**To:** design team
**Subject:** kick-off, collaborative palletizing station

We are starting a six-axis collaborative arm on a lifting column, with its control cabinet, floor base and vacuum gripper. Our customers build packaging lines and set such a station at the end of each. They want one tested unit that they crane in, anchor and connect. We plan 300 a year. It is a middle-priced product: cost matters, but not at the expense of uptime.

**Work**
- Shrink-wrapped bottle packs of up to 20 kg, besides the gripper. The smallest is 300 × 200 mm on top and 150 mm high.
- Eight packs a minute, two shifts a day.
- Two pallets, 1,200 × 1,000 mm and 150 mm high, one on each side with the long edge toward the station, and no more than 800 mm between them.
- Loads up to 2,400 mm high, pallet included. A pack comes in from 100 mm above its place.

**Limits**
- Floor base within 1,500 × 2,200 mm, anchoring included.
- No more than 600 kg, lifted in one piece.

**Connections**
- 230 V single phase on a 16 A circuit, 1,750 W rated. Compressed air at 6 bar, G1/4.
- Tool face to ISO 9409-1-80-6-M8, since line builders also fit grippers of their own.
- Signals to and from the conveyor, and the line's emergency stop loop.

**Safety and surroundings**
- Protective stop to ISO 10218-1. Neither arm nor column may drop when power fails, and the pack must stay held if power or air fails.
- Packing hall with dust and splashes: IP54 for the arm.

Processes and suppliers are open. Please come back with a layout, the numbers behind it, and a plain list of what you could not meet or still have to test.

---

## How far and how high the pallets ask

I make the base's spine 780 mm wide, so the pallets stand 390 mm from the column's axis. The farthest pack centre is then 1,290 mm out and 455 mm along, or 1,368 mm from the axis. The tool runs 207 mm to one side of the column's axis, which leaves 1,352 mm for the arm itself.

The links are 1,000 and 850 mm. The pad's face hangs 390 mm under the wrist's pitch axis, so a top pack puts that axis at 2,400 + 100 + 390 = 2,890 mm.

| Shoulder height | Job | Reach left at that height | Needed |
|---|---|---|---|
| 1,370 mm, lift down | bottom layer | √(1,850² − 680²) = 1,720 mm | 1,352 mm |
| 1,370 mm, lift down | top layer | √(1,850² − 1,520²) = 1,055 mm | 1,352 mm, fails |
| 1,890 mm, lift up | top layer | √(1,850² − 1,000²) = 1,556 mm | 1,352 mm |

A shoulder at about 1,630 mm would just reach the top with a straight arm. The 520 mm stroke keeps the elbow bent at both ends, though the hose takes back some height, as shown below.

## Choices that shape the station

| Question | Chosen | Rejected, and why |
|---|---|---|
| Joint drive | strain-wave gear, motor and brake on one hollow axis | servo and planetary gear beside the axis: a wider joint, with no straight way for the wires |
| Forearm roll | at the elbow | a third small joint at the wrist: about 5 kg at 0.85 m adds 40 Nm to the elbow |
| Column drive | ball screw inside the column | belt hoist: a torn belt drops the arm unless a catch is added |
| Housings | sand castings | milling from solid: most of each block becomes chips |

Space between the pallets limits the shoulder. Its cap ends 335 mm from the column's axis, and its rounded corner sweeps 348 mm. That leaves 42 mm to a load flush with the pallet, for packs that lean or sit askew; a 720 mm spine would leave 12 mm. The Ø190 gear already fills a Ø208 barrel, so I can't take a larger one.

## Three joint sizes for six axes

Equal joints come in pairs: base and shoulder, elbow and roll, pitch and tool. The gravity torques below are estimates from link masses, with arm, tool and pack all level and the pack's weight at the pad. A pack 300 mm high adds 196 N × 0.15 m = 29 Nm to each.

| Axis | Gravity | Rated | Gear's repeated peak | Brake through the gear |
|---|---|---|---|---|
| Shoulder | 1,000 Nm | 819 Nm | 1,147 Nm | 12 × 161 = 1,932 Nm |
| Elbow | 400 Nm | 281 Nm | 484 Nm | 5 × 161 = 805 Nm |
| Pitch | 93 Nm | 1.3 × 101 × 0.75 = 98 Nm | 204 Nm | 2 × 101 = 202 Nm |

Palletizing is kinder, because the tool hangs plumb. At the far top corner the shoulder holds about 630 Nm. The elbow still holds about 310 Nm with a pack, over its rating, but only about 145 Nm on the empty return.

The other axes carry less:
- **Base:** it turns about a vertical axis. It swings some 80 kg m², and the motor's own rotor adds about 0.0025 × 161² = 65. So 819 Nm gives 5.6 rad/s², and it reaches 120°/s in about 0.4 s.
- **Roll:** it holds 31 kg at 166 mm, about 51 Nm.
- **Tool:** it turns about a vertical axis and only accelerates the pack.

Each gear's crossed roller bearing carries the next link. At the base joint, 1,000 Nm of overturning over the 160 mm race is a couple of 6.3 kN, still to be checked against the bearing's permitted moment. The upper tube is Ø120 × 5. At its screw holes, counting nothing for the collar inside, it sees about 25 MPa. The notch triples that to 75 MPa, under the 97 MPa or so that 6061-T6 bears in fatigue.

## A column that stays up

About 175 kg rides on the lift, or 1.7 kN. A 750 W servo drives the 25 × 10 screw through a 2:1 toothed belt and gives 2,700 N. At 250 mm/s the screw turns at 1,500 rpm and the servo at 3,000.

The load turns the screw with 1,700 × 0.01 / 2π = 2.7 Nm. An 8 Nm power-off brake sits on the screw itself, so the column holds even without the belt.

Two size 25 rails with four carriages guide the column. The carriages are 200 mm apart in height, so 1,000 Nm loads each with about 2.5 kN. Rolled plate varies in thickness, so every fit across it is milled: rail seats, carriage seats, and the back plate's 18 mm tongue in its 18.1 mm groove. Rubber buffers end the stroke, and proximity switches trip 25 mm before them.

## Holding a leaking pack

The pad is 260 × 180 mm with 24 cells of 32 mm. Shrink film wrinkles, so each cell has a 1 mm throttle. With six cells open and 0.6 bar in the rest, 18 × 1,010 mm² × 0.06 N/mm² = 1,090 N, against 196 N of pack.

The grip valve is open without current, the ejectors have non-return flaps, and a 10 litre receiver feeds them for about 8 s after an air failure, so that the arm can set the pack down. If a power cut stops the compressor too, it can't: six open cells then leak 0.6 l/s into the 1.3 litre chamber, and the pack drops about a second after the receiver runs dry. It needs a catch, which isn't in the model.

## What 300 a year allows

| Pieces | Material | Process and what it asks |
|---|---|---|
| Base | S235 box tube and 10 mm plate | sawn, laser cut, welded; vent holes |
| Lift frame | S235 plate | laser cut, seats milled, screwed together |
| Column | S235 tube 200 × 200 × 8 | sawn, welded to its top plate, then milled |
| Foot, six housings | A356 | sand cast over one core; stock at the mouths |
| Caps, motor cases, bearing plates | 6061-T6 | turned, finished on the mill |
| Output flanges | 7075-T6 | turned |
| Rotor shafts, cable tubes | 42CrMo4 | turned, seats ground |
| Arm tubes, collars | 6061-T6 | turned; bonded and screwed |
| Cabinet | DC01 sheet, 2 mm, on a 6 mm S235 floor | laser cut, folded, welded |
| Bands over the link screws | EPDM | cut from extruded sleeve |

No housing exceeds 600 a year, too few to carry die-casting tools. Gears, motors, brakes, encoders, bearings, rails, screw, controller and pneumatics are bought.

## Wires inside, hose outside

Power and data run from joint to joint through steel tubes of 26 mm bore, 17 mm at the wrist. The Ø22 tool hose doesn't fit through the wrist, so it follows the arm outside with its air tube.

The hose has a price. The controller holds the base within ±155°, roll and pitch within ±90° and the tool within ±100°. Two of these limits bear on reach. With the smallest pack, the near rear corner of the left pallet asks 149 to 151° of the base, so ±150° would not quite do. And with the tool plumb, ±90° of pitch keeps the forearm from rising above level. At the far corner the wrist then gets to 1,890 + √(1,000² − 502²) = 2,755 mm, not 2,890. The pad is the same either way round, so it still takes every heading.

The column must grow by 180 mm, some 8 kg. Even without the last 25 mm of stroke, where the lift only creeps, the wrist then gets to 2,045 + √(1,000² − 502²) = 2,910 mm, and the bottom layer keeps √(1,850² − 860²) = 1,638 mm for the 1,352 mm needed. But a shoulder that leans far back swings the roll housing into the cabinet, with the taller column at some 120° from upright, and the innermost bottom packs ask it to lean 102° forward instead of 92°. Its limits have to be worked out for every height of the lift, together with the cabinet's shape, before the column grows. The hose's free loop is over 1,200 mm long and needs 1,000 mm at 150°, but its run at 155° has to be tested.

In the cabinet an energy chain of 110 mm radius bends the 14 mm arm cable at 7.9 diameters. That is close to the 7.5 it is rated for.

## Building it and getting back in

1. Weld the base; fit feet and pallet sensors.
2. Screw the lift frame together. Build screw, bearing and brake on their stool at the bench, then lower the column over the screw.
3. Fit the lift's servo and belt, then lower the cabinet over the column.
4. Build each joint at the bench: motor, gear and output from the front; encoder, board and cap from the rear.
5. Work outward from the column. Two pins at unequal angles key each link in one position.
6. Fit gripper and hose; calibrate and test the stops.

For service, a cap comes off with six screws and bares the drive board. The lift's servo slides 20 mm forward to free the belt. Eye bolts replace the set screws over the four feet for the crane. The rear ones stand 250 mm from the middle and the cabinet's sides 190 mm, so slings to one hook under 4.8 m press on the cabinet: a spreader beam is needed.

## Check against the brief

| Target | Verdict |
|---|---|
| 20 kg payload | met for short holds only: with the arm and tool level and a tall pack, shoulder (1,029 Nm), elbow (429 Nm) and pitch (122 Nm) exceed their rating but stay under the gear's peak; limits on hold time and acceleration to be worked out, motor heat to be tested |
| Smallest pack 300 × 200 mm | met: pad 260 × 180 mm |
| Eight packs a minute | to be tested; two 150° swings take about 3.3 s of 7.5 s; life of gears, screw and hose at 8 × 60 × 16 = 7,680 packs a day to be worked out |
| Both pallets, 2,400 mm loads | missed: 2,265 mm at the far corner, for want of pitch; the base turns 155° for the 151° needed; the hose's run at 155° and paths round the load to be tested |
| 800 mm between pallets | met: 780 mm |
| Base 1,500 × 2,200 mm | met: 1,320 × 2,000 mm over the anchor tabs |
| 600 kg | met by estimate: 508 kg |
| 230 V, 1,750 W | rated so; the arm at its peak and the lift at only its rating already take 3,000 + 750 = 3,750 W, over the circuit's 230 × 16 = 3,680 W, so they need a shared limit; average draw to be tested |
| Air, tool face, signals | met: G1/4 air unit; six M8 on an 80 mm circle, 50 mm pilot; 12-pole socket |
| Protective stop, line stop loop | provided, two channels each; to be tested; the guard for full speed is missed, as below |
| Nothing drops | with the tool plumb, brakes hold about twice gravity or more; missed for a leaking pack, which drops once the air is gone, as above; pack holding time to be tested |
| IP54 arm | sealed at caps, noses and screws; to be tested |
| Middle price | not costed |

Weak spots of the station as drawn:
- The shoulder motor gives only 1,500 × 0.75 / 2.09 = 538 Nm at full speed, so it lifts a far pack more slowly.
- A pack that overhangs its pallet by more than 42 mm can touch the turning shoulder. This could push packs off the load, so the controller has to refuse patterns that overhang toward the station, a rule still to be written. No sensor sees a pack that has slid or leans that far; a light beam along each load's inner face must be added.
- The hose, not the joints, sets the working ranges of base, roll, pitch and tool.
- Dust and splashes can enter the cabinet by the 5 mm gap round the column and the bare vent slots. It needs a wiper and filter hoods, not yet drawn.
- Contact forces with 20 kg on the arm must be measured at each site. Where they are too high, a scanner on the protective stop has to guard the area. At full swing a far pack moves at 2.09 × 1.37 = 2.9 m/s, too fast to meet anyone, so that speed needs the scanner at every site.

## Full pallets and a guard for full speed are still to come

The model that follows still has the shorter column, and only a socket for the scanner. Full pallets hide the floor behind them, so each site has to work out how many scanners it needs, where they stand and, from the arm's measured stopping time, how far out they must see a person. The column, with the shoulder's limits, the hose's test at 155° and the catch, light beams, cabinet seals, pattern rule and shared power limit asked for above hold up the station's release; the scanner holds up full speed at each site.

design.py (build123d, millimetres) builds the pieces and their assembly, and ends with product, the parts list, where each made piece names the folder of its shop programs. Its other words: bodies: what moves as one, the first standing still; joins: how the copies of a body hold; joints: a tree, each at 0 in the pose drawn; stops: copies that meet at the end of a range; couples: gears, screws, belts and cables; cables: drawn only; order: each copy with the way it comes from, and how far; show: about six seconds of the product at work; stands: false if it is held, hung or bolted down; mounted: what a wall, door or bench holds; yearly: how many are made in a year; spec: the ratings, loads, sizes and flows of such a product; drives: what moves each axis; tools: tool points with their payload. Part 1 of 5:

FILE: design.py
"""Six-axis collaborative palletizer on a lifting column, with its cabinet, floor base and vacuum gripper."""

import functools
import math
from dataclasses import dataclass

from build123d import *


# ---------------------------------------------------------------- pose, lengths and ranges
TURN, LEAN, BEND = -9.5, 34.5, 113      # J1 from straight ahead, J2 from upright, J3 from stretched
PITCH = 180 - LEAN - BEND               # J5 keeps the tool plumb
UPPER_ARM, FOREARM = 1000, 850
LIFT_STROKE, LIFT_RAISED = 520, 150
GAP = 1                                 # between a housing's nose and the link that it turns

# ---------------------------------------------------------------- screws: pitch, clearance hole, head, key, countersunk head
THREAD = {3: 0.5, 4: 0.7, 5: 0.8, 6: 1, 8: 1.25, 10: 1.5, 16: 2}
CLEAR = {3: 3.4, 4: 4.5, 5: 5.5, 6: 6.6, 8: 9, 10: 11, 12: 13.5}
HEAD = {3: 5.5, 4: 7, 5: 8.5, 6: 10, 8: 13, 10: 16}
KEY = {3: 2.5, 4: 3, 5: 4, 6: 5, 8: 6, 10: 8}
FLAT_HEAD = {3: 6.72, 4: 8.96, 5: 11.2, 6: 13.44, 8: 17.92}       # ISO 10642
SUNK = 0.4                              # countersunk heads lie this far under the face
LEAD_IN = 0.5
SLIP = 0.1                              # play of a pilot, on the diameter
DOWEL_SLIP = 8.05                       # where a dowel of 8 slides in
GEAR_FIT, LINK_FIT = 0.02, 0.04         # play of the pilots that centre a gear, brake or encoder, and a link or bearing plate; each is gauged
SEAT, FIXED_FIT, FLOATING_FIT = 0.01, 0.005, 0.02       # a rotor bearing is tight on its shaft (k5) only; play of the front one (J6) and the rear one (G6) in their bores
PRESS = 0.02                            # interference of an encoder ring
BOND = 0.1                              # glue line, on the diameter


@dataclass(frozen=True)
class Size:
    """One size of joint. Its z is the axis, 0 at the housing's nose and positive toward the output. All of it is inside"""
    name: str
    gear: int               # catalogue size of the strain-wave gear
    ratio: int
    gear_d: float           # outer ring of the crossed roller bearing
    race_d: float
    spline_d: float
    pitch_d: float
    count: int              # radial screws of a link
    ring_count: int         # the gear's own bolt circles
    out_count: int
    ring_pcd: float
    ring_screw: tuple       # thread, length
    out_pcd: float
    out_screw: tuple
    link_screw: tuple
    collar: float           # lengths along the axis, from the nose inward
    spline: float
    race: float
    brim: float
    flange: float
    web: float
    seat: float
    collar_d: float
    spigot_d: float
    spigot: float
    cup_d: float
    stub_d: float
    case_d: float
    stator_d: float
    stator_bore: float
    stack: float
    winding: float
    journal: float          # rotor bearings: bore and outside
    bearing_d: float
    shaft_bore: float
    tube_d: float
    tube_bore: float
    tube_press: float       # interference of the steel cable tube in its aluminium flange, which widens when warm
    plate: float
    brake_d: float
    brake: float
    brake_screw: tuple
    lead_r: float           # where the motor's three wires leave
    lead_d: float
    tail_d: float           # outside of the cable tube's bearing
    board: str
    watts: int
    motor_nm: float         # continuous
    gear_nm: tuple          # the gear's limits: average and repeated peak
    brake_nm: int

    z_spline = property(lambda j: -j.collar)
    z_race = property(lambda j: j.z_spline - j.spline)
    z_brim = property(lambda j: j.z_race - j.race)
    z_flange = property(lambda j: j.z_brim - j.brim)
    z_seat = property(lambda j: j.z_flange - j.flange)
    z_web = property(lambda j: j.z_flange - j.web)
    z_lip = property(lambda j: j.z_web + 2)             # rear face of the front bearing
    z_seal = property(lambda j: j.z_lip + BEARING_W + 4)
    z_tip = property(lambda j: j.z_spline - 8)          # the rotor shaft's nose
    z_hub = property(lambda j: j.z_race - 3)            # the wave generator's shoulder
    z_stack = property(lambda j: j.z_web - 2 - j.winding)
    z_case = property(lambda j: j.z_stack - j.stack - j.winding - 4)
    z_bearing = property(lambda j: j.z_case + 6)        # front face of the rear bearing
    z_plate = property(lambda j: j.z_case - j.plate)
    z_brake = property(lambda j: j.z_plate - j.brake)
    z_board = property(lambda j: j.z_plate - BOARDS[j.board].post)
    z_retainer = property(lambda j: j.z_board - PCB - BOARDS[j.board].spacer)
    z_ring = property(lambda j: j.z_brake - READER_POST - PCB - READER_GAP)     # front face of the output encoder ring
    z_cup = property(lambda j: j.z_ring - ENCODER_W - 0.5)                      # front face of the cable tube's bearing
    z_tail = property(lambda j: j.z_cup - TAIL_W - 2)
    z_link = property(lambda j: GAP + j.spigot / 2)
    brake_pcd = property(lambda j: j.brake_d - j.brake_screw[0] - 4)
    rated = property(lambda j: round(min(j.gear_nm[0], j.motor_nm * (j.ratio + 1) * EFFICIENCY)))
    land_d = property(lambda j: j.tube_d + 2)           # the cable tube under its seal
    ring_d = property(lambda j: j.journal + (10 if j.journal > 30 else 6))      # encoder rings
    reader_d = property(lambda j: j.ring_d + 14)        # their reader's housing, and its spigot
    reader_pilot = property(lambda j: j.ring_d + 4)


# The bolt circles are those of the SHG series of hat-type gears.
LARGE = Size("Large", 45, 160, gear_d=190, race_d=160, spline_d=155, pitch_d=114, count=12, ring_count=18, out_count=12, ring_pcd=180, ring_screw=(6, 55), out_pcd=140, out_screw=(8, 50), link_screw=(6, 16),
             collar=8, spline=24, race=29, brim=4, flange=8, web=6, seat=16, collar_d=176, spigot_d=166, spigot=18, cup_d=146, stub_d=182,
             case_d=143, stator_d=127, stator_bore=76, stack=40, winding=8, journal=40, bearing_d=52, shaft_bore=32, tube_d=30, tube_bore=26, tube_press=0.06,
             plate=6, brake_d=100, brake=20, brake_screw=(4, 25), lead_r=55, lead_d=3.4, tail_d=37, board="Large", watts=1500, motor_nm=7, gear_nm=(819, 1147), brake_nm=12)
MEDIUM = Size("Medium", 32, 160, gear_d=142, race_d=117, spline_d=110, pitch_d=81, count=12, ring_count=12, out_count=16, ring_pcd=132, ring_screw=(5, 40), out_pcd=100, out_screw=(5, 40), link_screw=(5, 12),
              collar=7, spline=18, race=22, brim=3, flange=6, web=5, seat=12, collar_d=134, spigot_d=128, spigot=16, cup_d=110, stub_d=142,
              case_d=118, stator_d=104, stator_bore=62, stack=30, winding=8, journal=40, bearing_d=52, shaft_bore=32, tube_d=30, tube_bore=26, tube_press=0.06,
              plate=6, brake_d=80, brake=20, brake_screw=(4, 25), lead_r=45, lead_d=2.6, tail_d=37, board="Large", watts=750, motor_nm=3, gear_nm=(281, 484), brake_nm=5)
SMALL = Size("Small", 25, 100, gear_d=110, race_d=90, spline_d=85, pitch_d=63, count=8, ring_count=12, out_count=16, ring_pcd=102, ring_screw=(4, 35), out_pcd=77, out_screw=(4, 30), link_screw=(4, 10),
             collar=6, spline=14, race=18, brim=3, flange=5, web=4, seat=10, collar_d=102, spigot_d=96, spigot=15, cup_d=85, stub_d=108,
             case_d=88, stator_d=76, stator_bore=46, stack=24, winding=6, journal=30, bearing_d=42, shaft_bore=22, tube_d=20, tube_bore=17, tube_press=0.05,
             plate=5, brake_d=58, brake=16, brake_screw=(3, 20), lead_r=32.5, lead_d=2, tail_d=27, board="Small", watts=400, motor_nm=1.3, gear_nm=(140, 204), brake_nm=2)
EFFICIENCY = 0.75                           # of a strain-wave gear
BEARING_W, SEAL_W, SPRING_W = 7, 5, 1.5     # 6808 and 6806 thin-section bearings
FLANGE_FACE = 2                             # the output screws bear here
SHAFT_FLAT = 0.8
TAIL_W = 4                                  # 6706 and 6704
SNAP_T, SNAP_W, SNAP_GAP, SNAP_GROOVE = 1.5, 2.3, 6, (1.55, 0.75)       # snap rings on both rings of the front bearing; width and depth of their grooves
GEAR_PILOT, SEAL_STEP, HEAD_ROOM = 1.5, 3, 1        # the motor case's spigot in the flexspline; the housing's bore is wider at the nose seal and round the screws' heads
SCALLOP = 16                                # round an output screw's head, where the spigot stands in its way
KEY_PIN, KEY_OUT, KEY_Z, KEY_WAY = (5, 10), 4, 5.5, (5.04, 8)       # two pins at unequal angles key each link in one position; width and depth of their slots
DISC_T, DISC_AT, DISC_PLAY, HUB_L, SPLINES = 3, 5, 0.15, 12, 12     # a brake's disc floats on a splined hub
BAND_T, BAND_STRETCH = 1.5, 1.4           # the band's bore is this much under its seat
RETAINER_T, PCB = 2, 1.6
GAP_PAD, GAP_PAD_FITTED = 4, 3.4
ENCODER_W, READER_POST, READER_GAP, RING_ROOM, TAIL_WEB = 5, 7, 0.9, 1.6, 2
PILOT = 2                                   # length of the pilots from bearing plate to brake, brake to reader and reader to tail cup
SEAL_CONE, RING_CONE = 1.5, 1               # lengths of the cable tube's two cones


@dataclass(frozen=True)
class Board:
    """A drive board and its plugs (length, width, height). All face the cap, and a bus plug passes the cable tube"""
    d: float
    hole_d: float
    pcd: float
    post: float             # standoff under it
    spacer: float           # standoff over it
    notch_r: float
    notch_w: float
    bus_r: float            # inner end of the bus plugs
    bus_plug: tuple
    motor_r: float
    motor_plug: tuple
    signal_r: float
    pin: float              # hole of a power pin
    power_d: float          # cables
    data_d: float
    row: float              # where the transistors lie
    block: tuple            # section of the heat block over them


BOARDS = {"Large": Board(122, 32, 108, 45, 15, 51, 16, 24, (22, 18, 9), 53, (10, 22, 9), 54, 3.6, 7, 4, 28, (60, 12)),
          "Small": Board(88, 23, 74, 40, 12, 38, 12, 17, (16, 13, 7), 34, (7, 15, 7), 36, 2, 5, 4, 19, (40, 10))}
SIGNAL_PLUG = (5, 10, 7)
BRAKE_ANGLE, READER_ANGLE = 270, 155


@dataclass(frozen=True)
class Shell:
    """A T-shaped housing: the barrel lies along -z from its nose, the stub points to +x."""
    name: str
    size: Size
    nose_d: float
    rear_d: float
    length: float
    centre: float           # nose to the stub's axis
    stub: float             # barrel's axis to the stub's mouth
    root_d: float           # the stub where it leaves the barrel
    floor_r: float          # the barrel's wall inside the stub
    wall: float
    blend: float
    cap: float
    edge: float
    grooves: tuple          # count, pitch, width, first

    rear_bore = property(lambda h: h.rear_d - 2 * (h.wall - 2))
    z_crown = property(lambda h: CAP_WALL - h.length - h.cap)      # inside of the cap


SHOULDER = Shell("Shoulder", LARGE, 208, 208, 196, 96, 122, 182, 101, 8, 4, 16, 11, (11, 10, 4, -18))
ELBOW = Shell("Elbow", MEDIUM, 160, 186, 178, 81, 120, 152, 90, 8, 4, 18, 11, (7, 11, 4, 0))
ROLL = Shell("Roll", MEDIUM, 160, 160, 174, 88, 96, 142, 79, 8, 4, 16, 11, (6, 11, 4, 0))
WRIST = Shell("Wrist", SMALL, 118, 118, 145, 84, 81, 108, 59, 6, 4, 12, 8, (6, 7, 3, 2))
CAP_SPIGOT, CAP_WALL, CAP_SCREW_IN, CAP_SCREWS, GROOVE_DEPTH = 14, 5, 5, 6, 2
CAP_RIM, CAP_THREAD = 9, 5.5            # the screws end blind in the rim, outside the seal
CORD, CORD_AT, CORD_GROOVE = 2, 10.5, (2.8, 1.5)      # O-ring under each cap
CAP_CLOCK, PRY_NOTCH = 10, (8, 2)       # one screw stands off its place, so a cap fits one way; two notches take a lever
BLOCK_SEAT, BLOCK_PLAY, BLOCK_CORNER = 1, 0.2, 4        # the heat block's pocket

# ---------------------------------------------------------------- arm tubes and collars
UPPER_D, UPPER_WALL, FORE_D, FORE_WALL = 120, 5, 100, 4
SHOULDER_COLLAR, ELBOW_COLLAR, ROLL_COLLAR, WRIST_COLLAR = 22, 10, 46, 8    # what shows of each
UPPER_TUBE = UPPER_ARM - SHOULDER.stub - ELBOW.stub - SHOULDER_COLLAR - ELBOW_COLLAR
FORE_TUBE = FOREARM - ROLL.centre - GAP - WRIST.stub - ROLL_COLLAR - WRIST_COLLAR
UPPER_SCREWS, FORE_SCREWS = (80, 70), (30, 80)      # from the tube's ends; the band clamps lie over them
COLLAR_PAST, COLLAR_WALL = 12, 6
TUBE_SKIM, TUBE_SEAT = 0.4, 95          # the tubes' ends are bored for the collars
ROLL_COLLAR_D = 150
STRAP_W, STRAP_T, STRAP_BOSS = 20, 0.8, 8
HOSE_D, HOLDER_W, HOLDER_EYE, HOLDER_WALL, HOLDER_UP = 22, 20, 34, 3, 27
UPPER_HOSE_ANGLE, HOSE_SAG, AIR_D = 20, 14, 8
TIE_D = HOSE_D + AIR_D

# ---------------------------------------------------------------- gripper
TOOL_FACE, TOOL_D, TOOL_PCD, TOOL_PILOT = 41, 100, 80, 50       # ISO 9409-1-80-6-M8
STEM_D, STEM, STEM_FLANGE, STEM_BORE, STEM_PCD = 60, 200, 10, 35, 47
STEM_RELIEF = (44, 165)                 # bored out from the top
PAD_L, PAD_W, PAD_R = 260, 180, 10
CHAMBER_H, CHAMBER_WALL, CHAMBER_ROOF = 44, 14, 8
GASKET_T, GASKET_FITTED, GRID_T, FOAM_T = 1.5, 1.2, 8, 12
PORTS, PORT_PITCH, PORT_D, PORT_MOUTH, CELL, CELL_R = (6, 4), 40, 1, 4, 32, 4
EJECTOR, EJECTOR_X, EJECTOR_THREAD, NIPPLE = (30, 96, 22), 85, 16, 7
STEM_THREAD, GRID_THREAD, BONDED_SEAL = 16, 9, 1
VALVE_DOWN = 60
SWITCH_AT, BLOW_AT = (0, -60), (0, 60)

# ---------------------------------------------------------------- floor base
BASE_TOP, BASE_T = 135, 10
BEAM_H, BEAM_W, BEAM_WALL, BEAM_R = 120, 60, 3, 7
WING_X, SPINE_X, BASE_FRONT, WING_REAR, BASE_REAR = 660, 390, -885, -595, 925      # the pallets stand against the spine; the turning shoulder sweeps 348
CROSS_BEAMS = (-130, 370)
BEAM_Z = BASE_TOP - BASE_T - BEAM_H / 2
FEET = [(x, y) for x, y in ((545, -740), (250, 815)) for x in (x, -x)]
BOSS_D, BOSS_H, JAM_SCREW = 40, 60, 40                  # a foot is set from above, and locked by a set screw over it; for the crane, M16 eye bolts take these screws' places
TAB_W, TAB_OUT, TAB_H, TAB_T, TAB_BOLTS, TAB_BOLT_Z = 80, 95, 75, 6, 44, 52
TAB_X, WELD_NUT = {"Front beam": 605, "Rear beam": 320}, 8
TAB_SLOT = 21                                           # follows the levelling
PALLET_SENSOR_Y, SENSOR_D, SENSOR_L = WING_REAR + 600, 18, 60       # it looks at the pallet's middle block
SENSOR_RECESS, SENSOR_WINDOW = 4, 36                    # the pallet touches only the beam; a socket reaches the sensor's nut through the window
TANK_D, TANK_L, TANK_Y, TANK_UP, TANK_FEET = 210, 350, -550, 122, (236, 150)
TANK_PORT, TANK_OUTLET, G14, CHECK_VALVE = 20, 45, (13.2, 1.337), 36     # G1/4 inlet with its non-return valve, and the outlet over it

# ---------------------------------------------------------------- lift; all but the column is inside the cabinet
COLUMN, COLUMN_WALL, COLUMN_R, COLUMN_TOP = 200, 8, 16, 1318
TOP_T, COLUMN_BOTTOM = 19, 400          # the top plate is faced flat, so that the arm's foot stays round when it is bolted down
COLUMN_TUBE = COLUMN_TOP - TOP_T - COLUMN_BOTTOM
COLUMN_HOLE, CABLE_X, CABLE_Y, CABLE_IN_Z, CABLE_OUT_Z = 40, 45, 50, 605, 1235
ROLLED = 20                             # such plate comes 19.4 to 21.3 thick (EN 10029 A), so every fit across it is milled to size
SLIDE_W, SLIDE_T, SLIDE_H, SLIDE_Z, SLIDE_NOTCH, SLIDE_SEAT = 316, 19, 290, 320, (90, 40), 1
SLIDE_Y = COLUMN / 2 - 1                # the column's face is milled for the slide plate
SLIDE_BOLTS = [(x, 420 + 34 * k) for x in (-70, 70) for k in range(6)]
NUT_BLOCK, NUT_Z, NUT_BOLTS, NUT_SLOT = (80, 40, 60), 480, (50, 34), (84, 550, 6)       # width, reach past the screw, height; its slot in the column: width, top, radius
RAIL_X, RAIL_L, RAIL_Z, RAIL_PITCH = 130, 820, 165, 60
RAIL_W, RAIL_H, BLOCK, BLOCK_HOLES, BLOCK_THREAD = 23, 22, (48, 40, 84), 35, 8       # size 25 profile rail and carriage
BLOCK_Z = (SLIDE_Z + 45, SLIDE_Z + SLIDE_H - 45)
RAIL_Y = SLIDE_Y + SLIDE_T - SLIDE_SEAT + BLOCK[1]
RAIL_SEAT = 2
LIFT_W, LIFT_FOOT_T, LIFT_FRONT, LIFT_REAR = 320, 15, -158, 335
LIFT_Z = BASE_TOP + LIFT_FOOT_T
BACK_T, BACK_H, GUSSET_T, GUSSET_H, GUSSET_X = ROLLED, 845, 15, 780, 102
LET_IN, BACK_WINDOW = 1, (130, 170, 660)        # the frame is screwed together from milled plates; the back plate stands in a groove
TONGUE_T, TONGUE_H, BELT_ARCH = BACK_T - RAIL_SEAT, 5, (72, 40)     # its foot is milled level with the rails' seats, and arches over the belt
BACK_FOOT_X, GUSSET_FOOT, GUSSET_BACK, FRAME_THREAD = (-140, -50, 50, 140), (45, 95, 138), (50, 130, 330, 530, 710), 22
BACK_Y = RAIL_Y - RAIL_SEAT
LIFT_BOLTS = [(x, y) for x in (-143, 143) for y in (-85, 30, 225, 310)]
BUFFER, BUFFER_H, BUFFER_PLATE, BUFFER_SCREWS = (60, 20), 20, (84, 3), 72
BUFFER_X, BUFFER_Y = 75, 112
STOP_BLOCK, STOP_SCREWS, STOP_THREADS = (84, 50, 30), 44, (18, 11)
STOP_Z = SLIDE_Z + SLIDE_H - SLIDE_NOTCH[1] + LIFT_STROKE - LIFT_RAISED + BUFFER_H
LIMIT_X, LIMIT_L, LIMIT_GAP, OVERTRAVEL = 58, 70, 4, 25     # a switch trips this far before its buffer; from there the drive only creeps
LIMIT_Z = (SLIDE_Z - LIFT_RAISED + OVERTRAVEL, SLIDE_Z + SLIDE_H + LIFT_STROKE - LIFT_RAISED - OVERTRAVEL)
LIMIT_Y = SLIDE_Y + SLIDE_T + LIMIT_GAP
SCREW_D, SCREW_LEAD, SCREW_TOP = 25, 10, 920
NUT_D, NUT_L, NUT_FLANGE, NUT_FLATS, NUT_PCD = 40, 62, (62, 12), 48, 51     # DIN 69051 flange nut, hole pattern 1
SUPPORT, SUPPORT_D, SUPPORT_H, SUPPORT_PCD, SUPPORT_SINK = (68, 22), 57, 52, 70, (11, 10)       # FK20 bearing unit; its g6 spigot stands in an H7 seat
SUPPORT_SPIGOT = SUPPORT_H - SUPPORT[1]
STOOL, STOOL_WALL, STOOL_FOOT = (144, 106, 90), 20, (256, 15)   # it carries the bearing over the lock nut, the pulley and the belt
STOOL_BOLTS, STOOL_HOLE, STOOL_WASHER = (230, 70), 11, (16, 8.4, 1.6)       # its M8 screws stand beside the column, and let it shift 1.5 each way
SPINDLE_Z = LIFT_Z + STOOL[2] - SUPPORT_SPIGOT      # the bearing's lower face
PILLAR, PILLAR_SQUARE, BRAKE_PLATE = 25, 86, (106, 8, 36)       # the screw has a brake of its own, which holds the column without the belt
SCREW_BRAKE, SCREW_HUB, SCREW_KEY = (84, 24, 76), 30, (6, 20, 3.5)      # diameter, length, bolt circle; DIN 6885 key and the depth of its seat
BRAKE_Z = SUPPORT_SPIGOT + PILLAR + BRAKE_PLATE[1]      # over the bearing's lower face
HUB_TOP = BRAKE_Z + SCREW_BRAKE[1] + 1
END_WASHER, SERVO_SHAFT = (25, 3), 35   # a washer on each shaft's end carries its pulley
ARM_CABLE, CHAIN_R, CHAIN_L = 14, 110, 615      # the energy chain's cables are rated for bends of 7.5 diameters
CHAIN_X, CHAIN_END, CHAIN_ROOM, CHAIN_OFF = 130, (50, 22, 30), (42, 17), 8      # its end pieces
CHAIN_SCREWS, CHAIN_LUG, CHAIN_Z, CHAIN_POST = 24, 16, (570, 460), (40, 15)     # lower edges of the fixed and the moving end
SERVO, SERVO_L, SERVO_PILOT, SERVO_PCD, SERVO_Y = 80, 170, 70, 90, 279
BELT_PITCH, TEETH, BELT_W, BELT_T, BELT_Z = 5, (48, 24), 15, 2, 177     # HTD 5M-740; it passes upright under either pulley
PULLEY_HUB, SET_SCREW_Z = 20, 15        # over the belt's middle
SERVO_PLATE, SERVO_SLOTS = (164, 110), (130, 50)        # the plate slides on two risers
BELT_SLACK, BELT_TAKE_UP = 20, 4        # forward, to get the belt over the flanges; back, by the jack screw
RISER, JACK_L = (30, 80, 45), 90
RISER_Y = SERVO_Y - (BELT_SLACK - BELT_TAKE_UP) / 2
SERVO_Z = LIFT_Z + RISER[2] + LIFT_FOOT_T
JACK_Z = SERVO_Z - LIFT_FOOT_T / 2

# ---------------------------------------------------------------- arm foot
FOOT_H, FOOT_FLANGE, FOOT_BORE, FOOT_BLEND = 105, 18, 160, 6
FOOT_BOLTS = [(sx * a, sy * b) for a, b in ((86, 66), (66, 86)) for sx in (1, -1) for sy in (1, -1)]
FOOT_DOWELS, FOOT_SPOT = [(79, 79), (-79, -79)], 18
PLUG_Z, PLUG_BOSS, PLUG_FACE, PLUG_THREAD = 55, 44, 96, 24

# ---------------------------------------------------------------- cabinet
CAB_X, CAB_FRONT, CAB_REAR, CAB_R, CAB_LEG = 190, -175, 890, 30, 40
SHEET, BEND_R = 2, 3
FLOOR_T, FLOOR_RIM, FLOOR_OPENING = 6, 25, (166, -164, 345)
CAB_Z = BASE_TOP + FLOOR_T
DECK_Z, CONSOLE_Z, CONSOLE_Y = 1010, 1255, 440
DECK_GAP = 5                            # all round the column
DECK_LINE = [(CAB_FRONT, DECK_Z), (CONSOLE_Y - 90, DECK_Z), (CONSOLE_Y, DECK_Z + 90), (CONSOLE_Y, CONSOLE_Z - SHEET)]
SLOPE = 260                             # the panel falls this far at 45 degrees
CONSOLE_LINE = [(CONSOLE_Y, CONSOLE_Z), (CAB_REAR - SLOPE, CONSOLE_Z), (CAB_REAR, CONSOLE_Z - SLOPE), (CAB_REAR, CAB_Z)]
CAB_BOLTS = [(x, y) for x in (-177, 177) for y in (240, 540, 820)]      # just inside the doors
DOOR_Y, DOOR_Z, DOOR_GAP, DOOR_LIP = (210, 862), (160, 890), 2, 16
HINGE_Z, HINGE, HINGE_SCREWS = (262, 778), (25, 6, 60), (16, 18)
LOCK_Y, LOCK_Z = 832, (245, 690)
HATCH_Y, HATCH_Z, HATCH_LAP = (-70, 145), (180, 870), 20     # in the far side, for the rails, the nut and the cable loops
CLINCH_HOLE, STUD_HOLE, DOOR_EARTH = 5.4, 5, (310, 520)
STOP_W, STOP_T, STOP_LAP = 26, 3, 10
PANEL_HOLE, PANEL_THREAD = 22.5, 22
AIR_X, AIR_Z, AIR_OUT, AIR_SCREWS, AIR_SWITCH = -25, 555, 40, 116, 62
PORT_X, PORT_Z, GLAND_Z = 70, (465, 405, 325, 245), 172
LINE_AT = (108, 185)                    # socket for the conveyor's signals
LAMP_X, LAMP_Y = 130, 545
SCREEN, SCREEN_CUT, SCREEN_SCREWS, SCREEN_AT = (290, 220), (260, 190), (276, 206), 135     # on the far slope
BUTTON_AT, BUTTON_X = 305, (-120, -60, 0, 110)
MAIN_SWITCH_Z, MAINS_Z, FAN_Z, FAN, FAN_SCREWS, VENT_Z = 880, 520, 690, 120, 105, 300
REAR_X = 50
SAFETY_X, SAFETY_Z = -10, (480, 535)    # sockets for the guard and for the line's emergency stop
GEAR_X, GEAR_Y, GEAR_H, GEAR_LEG = -110, (375, 850), 760, 50
CONTROLLER, CONTROLLER_AT, CONTROLLER_LUGS = (235, 410, 307), (12, 620), (160, 430)
RAIL_AT, DIN_L, DIN_SCREWS = (652, 700), 376, 360
DRIVE, DRIVE_AT = (170, 55, 160), (425, 700)
RESISTOR, RESISTOR_AT, RESISTOR_LUG, RESISTOR_SCREWS = (60, 185, 30), (560, 845), (40, 215, 2), 200
DEVICES = {"Terminal block": ([504], 40, 50), "Control supply": ([553], 54, 100), "Guard relay": ([593], 22.5, 100), "Safety relay": ([628], 45, 100),
           "Contactor": ([675, 721], 45, 85), "Breaker": ([763], 36, 70), "Earth block": ([803], 40, 50)}     # y of each copy, width, depth

LOW = (Align.CENTER, Align.CENTER, Align.MIN)
HIGH = (Align.CENTER, Align.CENTER, Align.MAX)
once = functools.cache


# ---------------------------------------------------------------- sketch and hole helpers
def corners(points, closed=True):
    """Lines (a, b) and arcs (a, middle, b) through the points. A third number rounds that corner, or bevels it if negative."""
    runs = []
    for i, p in enumerate(points):
        here, size = Vector(p[0], p[1]), p[2] if len(p) > 2 else 0
        if not size:
            runs.append((here,))
            continue
        back, on = ((Vector(q[0], q[1]) - here).normalized() for q in (points[i - 1], points[(i + 1) % len(points)]))
        half = math.radians(back.get_angle(on)) / 2
        leg = size / math.tan(half) if size > 0 else -size
        middle = [here + (back + on).normalized() * (size / math.sin(half) - size)] if size > 0 else []
        runs.append((here + back * leg, *middle, here + on * leg))
    path = []
    for run, after in zip(runs, runs[1:] + runs[:1] * closed + [None] * (not closed)):
        path += [run] * (len(run) > 1)
        if after and (after[0] - run[-1]).length > 1e-6:
            path.append((run[-1], after[0]))
    return path


def outline(points, plane=Plane.XY):
    return plane * Face(Wire([Edge.make_line(*run) if len(run) == 2 else Edge.make_three_point_arc(*run) for run in corners(points)]))


def turn(profile):
    """Revolves (diameter, z) corners about z."""
    revolve(outline([(d / 2, *rest) for d, *rest in profile], Plane.XZ), Axis.Z)


def ring(outer, inner, top, bottom, bevel=0):
    return [(inner, top, -bevel), (outer, top, -bevel), (outer, bottom, -bevel), (inner, bottom, -bevel)]


def revolved(profile):
    with BuildPart() as piece:
        turn(profile)
    return piece.part


def inner_line(line, t):
    """The far side of a strip of thickness t that lies to the right of the line."""
    ways = [(Vector(*b) - Vector(*a)).normalized() for a, b in zip(line, line[1:])]
    rights = [Vector(w.Y, -w.X) for w in ways]
    shifts = [rights[0], *((a + b) / (1 + a.dot(b)) for a, b in zip(rights, rights[1:])), rights[-1]]
    return [(p[0] + s.X * t, p[1] + s.Y * t) for p, s in zip(line, shifts)]


def with_bends(line, left, right):
    """The line with its left and right turns rounded."""
    turns = [(b[0] - a[0]) * (c[1] - b[1]) - (b[1] - a[1]) * (c[0] - b[0]) for a, b, c in zip(line, line[1:], line[2:])]
    return [line[0], *((*p, left if way > 0 else right) for p, way in zip(line[1:], turns)), line[-1]]


def strip(line, t, r, plane):
    """Section of a folded sheet whose outer face follows the line."""
    return outline(with_bends(line, r, r + t) + with_bends(inner_line(line, t), r + t, r)[::-1], plane)


UP, DOWN = Rot(0, 0, 0), Rot(180, 0, 0)
RIGHT, LEFT, FRONT, REAR = Rot(0, 90, 0), Rot(0, -90, 0), Rot(90, 0, 0), Rot(-90, 0, 0)


def bolt_circle(pcd, count, z, facing=UP, start=0):
    """Places of holes: each has its z out of the face."""
    return [Rot(0, 0, start + 360 * k / count) * Pos(pcd / 2, 0, z) * facing for k in range(count)]


def radial(d, count, z):
    return [Rot(0, 0, 360 * (k + 0.5) / count) * Pos(d / 2, 0, z) * RIGHT * Rot(0, 0, 45) for k in range(count)]


def spots(points, z, facing=UP):
    return [Pos(x, y, z) * facing for x, y in points]


def square(a, b=None):
    return [(sx * a / 2, sy * (b or a) / 2) for sx in (-1, 1) for sy in (-1, 1)]


def cut(places, profile):
    tool = revolved(profile)
    with Locations(*places):
        add(tool, mode=Mode.SUBTRACT)


def drill(places, d, depth):
    cut(places, [(0, 0.5), (d, 0.5), (d, -depth), (0, -depth)])


def countersink(places, m, depth):
    d = FLAT_HEAD[m] + 2 * SUNK
    cut(places, [(0, 0.3), (d, 0.3), (d, 0), (CLEAR[m], (CLEAR[m] - d) / 2), (CLEAR[m], -depth), (0, -depth)])


def tap_drill(m):
    return round(m - THREAD[m] + 0.01, 1)


def blind_depth(m, depth):
    return depth + 3 * THREAD[m]


def tap(places, m, depth):
    """A blind thread with its drilled run-out."""
    core, deep = tap_drill(m), blind_depth(m, depth)
    cut(places, [(0, 0), (m, 0), (m, -depth), (core, -depth), (core, -deep), (0, -deep - 0.3 * core)])


def sunk(places):
    return [p * Pos(0, 0, -SUNK) for p in places]


def lifted(places, by):
    return [p * Pos(0, 0, by) for p in places]


# ---------------------------------------------------------------- hole patterns of a joint
def ring_holes(j, z):
    return bolt_circle(j.ring_pcd, j.ring_count, z, start=180 / j.ring_count)


def out_holes(j, z):
    return bolt_circle(j.out_pcd, j.out_count, z, start=180 / j.out_count * (j.out_count != j.count))


def link_holes(j):
    """Radial screws of a socket, in the frame of the joint whose spigot enters it."""
    return radial(j.stub_d - 2 * BAND_T, j.count, j.z_link)


def spigot_holes(j):
    return radial(j.spigot_d, j.count, j.z_link)


def key_angles(j):
    return 0, 180 - 360 / j.count


def key_holes(j):
    return [Rot(0, 0, angle) * Pos(j.spigot_d / 2, 0, KEY_Z) * RIGHT * Rot(0, 0, 45) for angle in key_angles(j)]


def plate_holes(j, z):
    return bolt_circle((j.case_d + j.stator_d) / 2, 4, z, DOWN, 20)


def brake_holes(j, z):
    return bolt_circle(j.brake_pcd, 3, z, DOWN, 90)


def post_holes(j, z):
    return bolt_circle(BOARDS[j.board].pcd, 4, z, DOWN, 45)


def reader_holes(j, z):
    return bolt_circle(j.ring_d + 9, 3, z, DOWN, 30)


def lead_slot(j):
    """Distance of its end centres, and width: the motor's plug passes it."""
    _, wide, high = BOARDS[j.board].motor_plug
    return wide - 1, high + 1


def puller_holes(j, z):
    return bolt_circle((j.ring_d + j.tube_d) / 2, 2, z, DOWN)


def mouth(h):
    """Frame of the joint or collar whose spigot enters this housing's stub."""
    return Pos(h.stub + GAP, 0, -h.centre) * LEFT


def stub_holes(h):
    return [mouth(h) * p for p in link_holes(h.size)]


def cap_holes(h, d=None):
    first, *others = radial(d or h.rear_d, CAP_SCREWS, CAP_SCREW_IN - h.length)
    return [Rot(0, 0, CAP_CLOCK) * first, *others]


# ---------------------------------------------------------------- housings and caps
def barrel(h, inset=0, past=0):
    """The barrel's body, inset from its skin; the elbow's swells from the nose to the cap."""
    nose, rear, land = h.nose_d / 2 - inset, h.rear_d / 2 - inset, 2 * CAP_SCREW_IN + 4
    with BuildPart() as body:
        with BuildSketch(Plane.XZ):
            with BuildLine():
                Polyline((nose, past), (0, past), (0, -h.length - past), (rear, -h.length - past))
                if nose == rear:
                    Line((rear, -h.length - past), (nose, past))
                else:
                    Line((rear, -h.length - past), (rear, land - h.length))
                    TangentArc((rear, land - h.length), (nose, 0), tangent=(0, 1))
                    if past:
                        Line((nose, 0), (nose, past))
            make_face()
        revolve(axis=Axis.Z)
    return body.part


def housing_skin(h, past=0):
    """Barrel and stub with the blend between them; past is machining stock on the three ends."""
    j, rebate = h.size, GAP + h.size.spigot
    root = [(h.root_d, h.stub + GAP), (0, h.stub + GAP)]
    with BuildPart() as skin:
        add(barrel(h, past=past))
        add(revolved([(0, GAP - past), (j.stub_d, GAP - past), *[(j.stub_d, rebate)] * (h.root_d != j.stub_d), *root]).moved(mouth(h) * Rot(0, 0, 180)))
        fillet([e for e in skin.edges() if e.geom_type not in (GeomType.LINE, GeomType.CIRCLE)], h.blend)
    return skin.part


def housing_room(h, stock=0, past=0):
    """What the core leaves open: the gear's bore, the ring that it is bolted to, the motor's room, the stub and the cable window"""
    j = h.size
    z_ring, inner = j.z_seat - j.seat, j.spigot_d - 4
    low = h.centre + inner / 2 - 8
    with BuildPart() as room:
        add(barrel(h, h.wall, past))
        with Locations((0, 0, z_ring)):
            Cylinder(h.rear_d, past + 1 - z_ring, align=LOW, mode=Mode.SUBTRACT)
        if j is not SMALL:
            fillet(room.edges().group_by(Axis.Z)[-1], 2.5)
        turn([(0, past), (j.gear_d - 2 * stock, past), (j.gear_d - 2 * stock, j.z_seat + stock, 3), (j.case_d + 4, j.z_seat + stock), (j.case_d + 4, z_ring - 1), (0, z_ring - 1)])
        pocket = revolved([(0, GAP - past), (inner, GAP - past), (inner, h.stub - 20), (0, h.stub - 20)]).moved(mouth(h))
        add(pocket - Solid.make_cylinder(h.floor_r, h.length, Plane.XY.offset(-h.length)))
        with Locations(Pos(j.case_d / 2 - 15, 0, (z_ring - 2 - low) / 2) * RIGHT):
            Cylinder((low + z_ring - 2) / 2, h.floor_r - j.case_d / 2 + 17, align=LOW)
    return room.part


def socket_cuts(j, place):
    """The bore that takes a spigot, and the rebate for the band over its screws."""
    deep = GAP + j.spigot + 0.5
    cut([place], [(0, GAP), (j.spigot_d + 2 * LEAD_IN, GAP), (j.spigot_d, GAP + LEAD_IN), (j.spigot_d, deep), (0, deep)])
    cut([place], ring(j.stub_d + 38, j.stub_d - 2 * BAND_T, GAP + j.spigot - 1, GAP))
    key_ways(j, place)


def key_ways(j, place=UP):
    with Locations(*[place * Rot(0, 0, angle) * Pos(j.spigot_d / 2 - 1, 0, GAP) for angle in key_angles(j)]):
        Box((j.stub_d - j.spigot_d) / 2 + 1, *KEY_WAY, align=(Align.MIN, Align.CENTER, Align.MIN), mode=Mode.SUBTRACT)


def gear_bores(j):
    """Diameter and floor of the nose seal's seat, of the room round the screws' heads and of the gear's seat."""
    return (j.gear_d + SEAL_STEP, -SEAL_W - LEAD_IN), (j.gear_d + HEAD_ROOM, j.z_race), (j.gear_d, j.z_seat)


def housing(h):
    j = h.size
    with BuildPart() as casting:
        add(housing_skin(h))
        add(housing_room(h, stock=2, past=1), mode=Mode.SUBTRACT)
        (seal, z_seal), (heads, z_heads), (gear, z_gear) = gear_bores(j)
        cut([UP], [(0, 0), (seal + 2 * LEAD_IN, 0), (seal, -LEAD_IN), (seal, z_seal), (heads, z_seal), (heads, z_heads), (gear, z_heads), (gear, z_gear), (0, z_gear)])
        with Locations((0, 0, -h.length)):
            Box(PRY_NOTCH[0], h.rear_d + 2, PRY_NOTCH[1], align=LOW, mode=Mode.SUBTRACT)
        cut([Pos(0, 0, -h.length)], [(0, 0), (h.rear_bore + 2 * LEAD_IN, 0), (h.rear_bore, LEAD_IN), (h.rear_bore, CAP_SPIGOT + 1), (0, CAP_SPIGOT + 1)])
        socket_cuts(j, mouth(h))
        drill(ring_holes(j, j.z_seat), j.ring_screw[0], j.seat + (0.5 if j is SMALL else 2))
        countersink(stub_holes(h), j.link_screw[0], (j.stub_d - j.spigot_d) / 2)
        countersink(cap_holes(h), 3, h.wall)
    return casting.part


def cap_profile(h):
    z, spigot, inner, rim = -h.length, h.rear_bore - SLIP, h.rear_bore - 2 * CAP_WALL, h.rear_bore - 2 * CAP_RIM
    step = z + CAP_SCREW_IN + 3.5
    return [(0, h.z_crown), (rim, h.z_crown, 2), (rim, step, -LEAD_IN), (inner, step), (inner, z + CAP_SPIGOT, -LEAD_IN), (spigot, z + CAP_SPIGOT, -LEAD_IN),
            (spigot, z), (h.rear_d, z, -LEAD_IN), (h.rear_d, z - h.cap, h.edge), (0, z - h.cap)]


def groove_lines(h):
    count, pitch, _, first = h.grooves
    return [first + k * pitch for k in range(count)]


def block_pocket(h):
    wide, thick = BOARDS[h.size.board].block
    return wide + 2 * BLOCK_CORNER, thick + BLOCK_PLAY


def cap(h):
    with BuildPart() as cover:
        turn(cap_profile(h))
        cut([Pos(0, 0, CORD_AT - h.length)], ring(h.rear_d, cord_bore(h), CORD_GROOVE[0] / 2, -CORD_GROOVE[0] / 2))
        with Locations(*[(x, 0, -h.length - h.cap) for x in groove_lines(h)]):
            Box(h.grooves[2], h.rear_d, GROOVE_DEPTH, align=LOW, mode=Mode.SUBTRACT)
        with BuildSketch(Plane.XY.offset(h.z_crown)):
            with Locations((0, BOARDS[h.size.board].row)):
                RectangleRounded(*block_pocket(h), BLOCK_CORNER)
        extrude(amount=-BLOCK_SEAT, mode=Mode.SUBTRACT)
        tap(cap_holes(h, h.rear_bore), 3, CAP_THREAD)
    return cover.part


def heat_block_length(h):
    return round(h.size.z_board - PCB - GAP_PAD_FITTED - h.z_crown + BLOCK_SEAT, 1)


def heat_block(h):
    """Bonded in the cap, it leads the transistors' heat out to it"""
    with BuildPart() as block:
        Box(*BOARDS[h.size.board].block, heat_block_length(h), align=LOW)
    return block.part


def gap_pad(b):
    with BuildPart() as pad:
        Box(*b.block, GAP_PAD, align=HIGH)
    return pad.part


# ---------------------------------------------------------------- the made parts of a joint
def case_profile(j):
    """Motor case: holds the stator, the front bearing and the grease seal. Its spigot centres the gear, and is turned in one chucking with the bearing's seat."""
    z_nose, z_face, seal_d, seat, pilot = j.z_seal + SEAL_W + LEAD_IN, j.z_flange + GEAR_PILOT, j.bearing_d + 4, j.bearing_d + FIXED_FIT, j.race_d - GEAR_FIT
    return [(seal_d, z_nose, -LEAD_IN), (seal_d + 7, z_nose, -LEAD_IN), (seal_d + 7, z_face), (pilot, z_face, -0.3), (pilot, j.z_flange), (j.gear_d - 2 * SLIP, j.z_flange, -LEAD_IN),
            (j.gear_d - 2 * SLIP, j.z_seat, -LEAD_IN), (j.case_d, j.z_seat), (j.case_d, j.z_case, -LEAD_IN), (j.stator_d, j.z_case, -LEAD_IN), (j.stator_d, j.z_stack), (j.stator_d - 5, j.z_stack),
            (j.stator_d - 5, j.z_web), (j.bearing_d - 4, j.z_web), (j.bearing_d - 4, j.z_lip), (seat, j.z_lip), (seat, j.z_seal, -0.3), (seal_d, j.z_seal)]


def snap_groove(j, d, way):
    """In front of the front bearing: way is 1 in a bore and -1 on a shaft."""
    z, (wide, deep) = j.z_lip + BEARING_W, SNAP_GROOVE
    cut([UP], ring(d + 2 * way * deep, d - way, z + wide, z))


def motor_case(j):
    with BuildPart() as case:
        turn(case_profile(j))
        snap_groove(j, j.bearing_d, 1)
        drill(ring_holes(j, j.z_flange), CLEAR[j.ring_screw[0]], j.flange)
        tap(plate_holes(j, j.z_case), 3, 9)
    return case.part


def plate_profile(j):
    """Bearing plate: closes the case and carries the rear bearing, the board's standoffs and, on a spigot, the brake."""
    z_floor, pilot, seat = j.z_bearing - BEARING_W - SPRING_W, j.stator_d - LINK_FIT, j.bearing_d + FLOATING_FIT
    return [(seat, j.z_bearing, -LEAD_IN), (j.bearing_d + 6, j.z_bearing, -LEAD_IN), (j.bearing_d + 6, j.z_case + 2), (pilot, j.z_case + 2, -LEAD_IN), (pilot, j.z_case),
            (j.case_d, j.z_case), (j.case_d, j.z_plate, -LEAD_IN), (j.bearing_d - GEAR_FIT, j.z_plate), (j.bearing_d - GEAR_FIT, j.z_plate - PILOT, -0.3),
            (j.bearing_d - 5, j.z_plate - PILOT), (j.bearing_d - 5, z_floor), (seat, z_floor)]


def bearing_plate(j):
    with BuildPart() as plate:
        turn(plate_profile(j))
        drill(plate_holes(j, j.z_plate), CLEAR[3], j.plate + 2)
        drill(brake_holes(j, j.z_plate), j.brake_screw[0], j.plate + 2)
        drill(post_holes(j, j.z_plate), 3, j.plate + 2)
        with BuildSketch(Plane.XY.offset(j.z_plate)):
            with Locations((0, j.lead_r)):
                SlotCenterToCenter(*lead_slot(j))
        extrude(amount=j.plate + 2, mode=Mode.SUBTRACT)
    return plate.part


def shaft_profile(j):
    """From the nose: wave generator seat, seal land, bearing, rotor seat, collar, bearing, the brake hub's shoulder and seat, encoder seat."""
    b, z_rotor, z_ring = j.journal, j.z_stack - j.stack, j.z_brake - 1
    ends = [(b - 4, j.z_hub), (b - 2, j.z_seal - 0.5), (b + SEAT, j.z_lip), (b + 4, z_rotor), (b + 9, z_rotor - 2), (b + 4, j.z_bearing), (b + SEAT, j.z_bearing - BEARING_W - 1),
            (b - 1, z_ring + HUB_L), (b - 2, z_ring), (b - 4, z_ring - ENCODER_W)]
    fronts = [j.z_tip] + [back for _, back in ends]
    outside = [p for k, (d, back) in enumerate(ends) for p in ((d, fronts[k], -0.3 * (k < 4)), (d, back, -0.2 * (k in (5, 6, 8, 9))))]
    return [(j.shaft_bore, j.z_tip, -LEAD_IN), *outside, (j.shaft_bore, fronts[-1])]


def shaft_flats(j):
    """Height over the axis, front and back end of the flats that drive the wave generator and the brake's hub."""
    return [(j.journal / 2 - 2 - SHAFT_FLAT, j.z_tip, j.z_hub + 0.5), (j.journal / 2 - 1 - SHAFT_FLAT, j.z_brake - 1.5 + HUB_L, j.z_brake - 1)]


def rotor_shaft(j):
    with BuildPart() as shaft:
        turn(shaft_profile(j))
        snap_groove(j, j.journal, -1)
        for high, front, back in shaft_flats(j):
            with Locations((high, 0, back)):
                Box(5, j.journal, front - back, align=(Align.MIN, Align.CENTER, Align.MIN), mode=Mode.SUBTRACT)
    return shaft.part


def spigot_profile(j):
    """From the cup's floor over the spigot to its shoulder."""
    top = GAP + j.spigot
    return [(j.cup_d, FLANGE_FACE), (j.cup_d, top, -LEAD_IN), (j.spigot_d - LINK_FIT, top, -1), (j.spigot_d - LINK_FIT, GAP)]


def flange_profile(j):
    """Output flange: centred on the circular spline, it carries the cable tube and enters the next link."""
    return [(j.tube_bore, FLANGE_FACE, -1), *spigot_profile(j), (j.collar_d, GAP, -LEAD_IN), (j.collar_d, j.z_spline - 2, -LEAD_IN), (j.spline_d + GEAR_FIT, j.z_spline - 2, -LEAD_IN),
            (j.spline_d + GEAR_FIT, j.z_spline), (j.land_d - j.tube_press, j.z_spline, -LEAD_IN), (j.land_d - j.tube_press, 0), (j.tube_bore, 0)]


def spigot_cuts(j):
    for places, d in ((spigot_holes(j), j.link_screw[0]), (key_holes(j), KEY_PIN[0])):
        drill(places, d, (j.spigot_d - j.cup_d) / 2 + 0.5)


def scallops(j):
    return out_holes(j, GAP + j.spigot) if j.out_pcd + HEAD[j.out_screw[0]] >= j.cup_d else []


def output_flange(j):
    with BuildPart() as flange:
        turn(flange_profile(j))
        if scallops(j):
            drill(scallops(j), SCALLOP, GAP + j.spigot - FLANGE_FACE)
        drill(out_holes(j, FLANGE_FACE), CLEAR[j.out_screw[0]], FLANGE_FACE + j.collar)
        spigot_cuts(j)
    return flange.part

def cable_tube_profile(j):
    """Ground at both ends: for the flange and the lip seal, and for the encoder ring and the bearing.
    All that goes through the seal first is thinner than the free lip, and a flat cone opens that onto its land."""
    d, land, body = j.tube_d, j.z_tip + SEAL_CONE, j.tube_d + 1
    return [(j.tube_bore, 0, -0.4), (j.land_d, 0, -0.4), (j.land_d, land), (body, j.z_tip), (body, j.z_ring), (d, j.z_ring - RING_CONE), (d, j.z_tail, -0.4), (j.tube_bore, j.z_tail, -0.4)]


def tail_cup_profile(j):
    """Its lip centres it on the reader's housing. It covers the output ring and carries the cable tube's bearing, whose front is z = 0; lip and seat are bored in one chucking."""
    rim, outer, inner, web, floor, seat = j.z_ring + READER_GAP - j.z_cup, j.reader_d + 4, j.ring_d + RING_ROOM, -TAIL_WEB, -TAIL_W, j.tail_d - SEAT
    return [(inner, rim), (j.reader_d, rim), (j.reader_d, rim + PILOT, -0.3), (outer, rim + PILOT, -0.3), (outer, web, -LEAD_IN), (j.tail_d + 5, web), (j.tail_d + 5, floor - 1.5, -0.3),
            (j.tail_d - 2, floor - 1.5), (j.tail_d - 2, floor), (seat, floor), (seat, 0, -0.3), (inner, 0)]


def tail_cup(j):
    with BuildPart() as cup:
        turn(tail_cup_profile(j))
        drill(reader_holes(j, -TAIL_WEB), CLEAR[3], TAIL_WEB + ENCODER_W + 2)
    return cup.part


def band(j):
    with BuildPart() as rubber:
        turn(ring(j.stub_d, j.stub_d - 2 * BAND_T - BAND_STRETCH, GAP + j.spigot - 1, GAP))
    return rubber.part


def board_holes(b):
    return bolt_circle(b.pcd, 4, PCB, start=45)


def power_pins(b):
    """Of the two bus plugs and of the motor plug."""
    length, width, _ = b.bus_plug
    return square(2 * b.bus_r + length, width / 2) + [(k * b.motor_plug[1] / 3, -b.motor_r) for k in (-1, 0, 1)]


def drive_board(b):
    with BuildPart() as board:
        with BuildSketch():
            Circle(b.d / 2)
            Circle(b.hole_d / 2, mode=Mode.SUBTRACT)
            with Locations((b.notch_r + 10, 0)):
                RectangleRounded(20, b.notch_w, 2, mode=Mode.SUBTRACT)
        extrude(amount=PCB)
        drill(board_holes(b), 3.2, PCB)
        drill(spots(power_pins(b), PCB), b.pin, PCB)
    return board.part


def retainer(b):
    """A fork over the board, to which the harness is tied; it comes off with the wires in place."""
    with BuildPart() as spider:
        with BuildSketch():
            Circle(b.bus_r + 8)
            with PolarLocations(b.pcd / 4, 2, 45, 180):
                SlotCenterToCenter(b.pcd / 2, 10)
            Circle(b.hole_d / 2, mode=Mode.SUBTRACT)
            with Locations((0, -8)):
                Rectangle(b.d, b.d, align=(Align.CENTER, Align.MAX), mode=Mode.SUBTRACT)
            with PolarLocations(b.bus_r + 2, 3, 0, 270):
                SlotOverall(6, 2.5, rotation=90, mode=Mode.SUBTRACT)
        extrude(amount=RETAINER_T)
        drill(bolt_circle(b.pcd, 4, RETAINER_T, start=45)[:2], CLEAR[3], RETAINER_T)
    return spider.part


# ---------------------------------------------------------------- the bought parts of a joint
def race_line(j, play):
    """The V in which the crossed rollers run."""
    z, deep = j.z_race - j.race / 2, j.ring_screw[0] - 2
    return [(j.race_d + play, z + deep), (j.race_d + play + 2 * deep, z), (j.race_d + play, z - deep)]


def outer_race(j):
    with BuildPart() as race:
        turn([(j.race_d + SLIP, j.z_race), *race_line(j, SLIP), (j.race_d + SLIP, j.z_brim), (j.gear_d - SLIP, j.z_brim, -LEAD_IN), (j.gear_d - SLIP, j.z_race)])
        drill(ring_holes(j, j.z_race), CLEAR[j.ring_screw[0]], j.race)
    return race.part


def inner_race(j):
    with BuildPart() as race:
        turn([(j.race_d, j.z_race), *race_line(j, 0), (j.race_d, j.z_brim + 1), (j.pitch_d + 3, j.z_brim + 1), (j.pitch_d + 3, j.z_race)])
        drill(out_holes(j, j.z_race), j.out_screw[0], j.race)
    return race.part


def circular_spline(j):
    with BuildPart() as spline:
        turn(ring(j.spline_d, j.pitch_d + 0.2, j.z_spline, j.z_race, 0.3))
        drill(out_holes(j, j.z_spline), CLEAR[j.out_screw[0]], j.spline)
    return spline.part


def flexspline(j):
    with BuildPart() as hat:
        turn([(j.pitch_d - 3, j.z_spline - 1), (j.pitch_d, j.z_spline - 1), (j.pitch_d, j.z_race), (j.pitch_d - 1.4, j.z_race - 2), (j.pitch_d - 1.4, j.z_brim), (j.gear_d - SLIP, j.z_brim),
              (j.gear_d - SLIP, j.z_flange), (j.race_d, j.z_flange), (j.race_d, j.z_brim - 1), (j.pitch_d - 3, j.z_brim - 1)])
        drill(ring_holes(j, j.z_brim), CLEAR[j.ring_screw[0]], j.brim)
    return hat.part


def drive_flat(high, d, front, back):
    """Fills a bore up to the shaft's flat."""
    with Locations((high + 0.02, 0, back)):
        Box(1.5, d / 2, front - back, align=(Align.MIN, Align.CENTER, Align.MIN))


def wave_generator(j):
    """The front of its hub holds the seal that runs on the cable tube."""
    high, tip, back = shaft_flats(j)[0]
    front, bore, seal, cam, waist = j.z_spline - 2, j.journal - 4 + GEAR_FIT, j.land_d + 10, j.pitch_d - 3.1, j.z_tip - 1
    with BuildPart() as generator:
        turn([(seal, front, -0.3), (seal + 5, front), (seal + 5, waist), (cam - 14, waist), (cam - 14, front), (cam, front, -LEAD_IN), (cam, j.z_race + 2, -LEAD_IN),
              (bore + 8, j.z_race + 2), (bore + 8, j.z_hub), (bore, j.z_hub), (bore, tip + 0.5), (seal, tip + 0.5)])
        drive_flat(high, bore, tip, back)
    return generator.part


def stator(j):
    front, back, outer, inner = j.z_stack, j.z_stack - j.stack, j.stator_d - 8, j.stator_bore + 4
    with BuildPart() as wound:
        turn([(j.stator_bore, front), (inner, front), (inner, front + j.winding, 2), (outer, front + j.winding, 2), (outer, front), (j.stator_d - BOND, front, -LEAD_IN),
              (j.stator_d - BOND, back), (outer, back), (outer, back - j.winding, 2), (inner, back - j.winding, 2), (inner, back), (j.stator_bore, back)])
    return wound.part


def rotor(j):
    return revolved(ring(j.stator_bore - 1.2, j.journal + 4 + BOND, j.z_stack, j.z_stack - j.stack, 0.3))


def ball_ring(bore, outside, width, outer):
    """One ring of a ball bearing, standing on z = 0; the balls go with the inner one."""
    split, waist, ball = (bore + outside) / 2, width / 2, (outside - bore) / 8
    way = lambda play: [(split + play, 0), (split + play, waist - ball), (split + play + 2 * ball, waist), (split + play, waist + ball), (split + play, width)]
    d = outside if outer else bore
    return revolved([*way(SLIP * outer), (d, width, -0.3), (d, 0, -0.3)])


def bearing_ring(j, outer):
    return ball_ring(j.journal, j.bearing_d, BEARING_W, outer)


def tail_ring(j, outer):
    return ball_ring(j.tube_d, j.tail_d, TAIL_W, outer)


def snap_ring(d, way):
    """It lies on the floor of its groove; its gap lets it spring into the bore or over the shaft."""
    floor = d + 2 * way * SNAP_GROOVE[1]
    with BuildPart() as split:
        turn(ring(floor, floor - 2 * way * SNAP_W, SNAP_T, 0))
        Box(d, SNAP_GAP, SNAP_T, align=(Align.MIN, Align.CENTER, Align.MIN), mode=Mode.SUBTRACT)
    return split.part


def wave_spring(j):
    """Its waves are 3 high when free; it is drawn as a plain ring of its fitted height"""
    return revolved(ring(j.bearing_d - 0.4, j.bearing_d - 5, 0, -SPRING_W))


def lip_seal(bore, shaft, z):
    """Tight in its bore, with its lip pressed on the shaft."""
    outer, inner = bore + 0.3, shaft - 0.6
    return revolved([(inner, z), (outer, z), (outer, z + SEAL_W), (outer - 2, z + SEAL_W), (outer - 2, z + 1.5), (inner + 2, z + 1.5), (inner + 2, z + SEAL_W - 1), (inner, z + SEAL_W - 1)])


def grease_seal(j):
    return lip_seal(j.bearing_d + 4, j.journal - 2, 0)


def nose_seal(j):
    return lip_seal(j.gear_d + SEAL_STEP, j.collar_d, -SEAL_W - LEAD_IN)


def tube_seal(j):
    """Keeps the gear's grease out of the hollow shaft."""
    return lip_seal(j.land_d + 10, j.land_d, 0)


def cap_ring(h):
    with BuildPart() as cord:
        Torus(cord_bore(h) / 2 + CORD / 2, CORD / 2)
    return cord.part


def cord_bore(h):
    return h.rear_bore - SLIP - 2 * CORD_GROOVE[1]


def magnet_profile(d, hub, disc, foot, end):
    """Coil, spring-loaded armature and end plate of a power-off brake, released; it stands on foot."""
    bore, slot = hub + 3, end + DISC_AT
    return [(bore, foot), (d, foot, -LEAD_IN), (d, end, -LEAD_IN), (bore, end), (bore, slot), (disc + 1, slot), (disc + 1, slot + DISC_T + 2 * DISC_PLAY), (bore, slot + DISC_T + 2 * DISC_PLAY)]


def spline(root, play):
    with BuildSketch() as section:
        Circle(root / 2 + play)
        with PolarLocations(root / 2, SPLINES):
            Rectangle(2.2 + 2 * play, 3 + 2 * play)
    return section.sketch


def floating_disc(hub, disc, end):
    """It slides on its hub, so the armature presses it against the end plate and both faces brake."""
    z = end + DISC_AT + DISC_PLAY
    with BuildPart() as lining:
        with BuildSketch(Plane.XY.offset(z)):
            Circle(disc / 2)
            add(spline(hub, 0.03), mode=Mode.SUBTRACT)
        extrude(amount=DISC_T)
    return lining.part


def brake_magnet(j):
    """It has a centring recess at each end: for the bearing plate, and for the encoder's reader."""
    with BuildPart() as magnet:
        turn(magnet_profile(j.brake_d, j.journal + 2, j.brake_pcd - 8, j.z_plate, j.z_brake))
        for end, d in ((Pos(0, 0, j.z_plate), j.bearing_d), (Pos(0, 0, j.z_brake) * DOWN, j.reader_pilot)):
            cut([end], [(0, 0), (d + 0.6, 0), (d, -0.3), (d, -PILOT - 0.3), (0, -PILOT - 0.3)])
        drill(brake_holes(j, j.z_brake), CLEAR[j.brake_screw[0]], j.brake)
        drill(reader_holes(j, j.z_brake), 3, DISC_AT)
    return magnet.part


def brake_disc(j):
    return floating_disc(j.journal + 2, j.brake_pcd - 8, j.z_brake)


def brake_hub(j):
    """It lies on the shaft's flat, between a shoulder and the motor's encoder ring."""
    high, front, back = shaft_flats(j)[1]
    bore = j.journal - 2 + GEAR_FIT
    with BuildPart() as hub:
        with BuildSketch(Plane.XY.offset(back)):
            add(spline(j.journal + 2, 0))
            Circle(bore / 2, mode=Mode.SUBTRACT)
        extrude(amount=HUB_L)
        drive_flat(high, 0.7 * bore, front, back)
    return hub.part


def motor_encoder(j):
    return revolved(ring(j.ring_d, j.journal - 4 - PRESS, -1, -1 - ENCODER_W, 0.3))


def output_encoder(j):
    """It stops on the cable tube's cone. Two threads take a puller."""
    with BuildPart() as track:
        turn([(j.tube_d + 1, 0), (j.ring_d, 0, -0.3), (j.ring_d, -ENCODER_W, -0.3), (j.tube_d - PRESS, -ENCODER_W, -0.3), (j.tube_d - PRESS, -RING_CONE)])
        drill(puller_holes(j, -ENCODER_W), 3, ENCODER_W - 1)
    return track.part
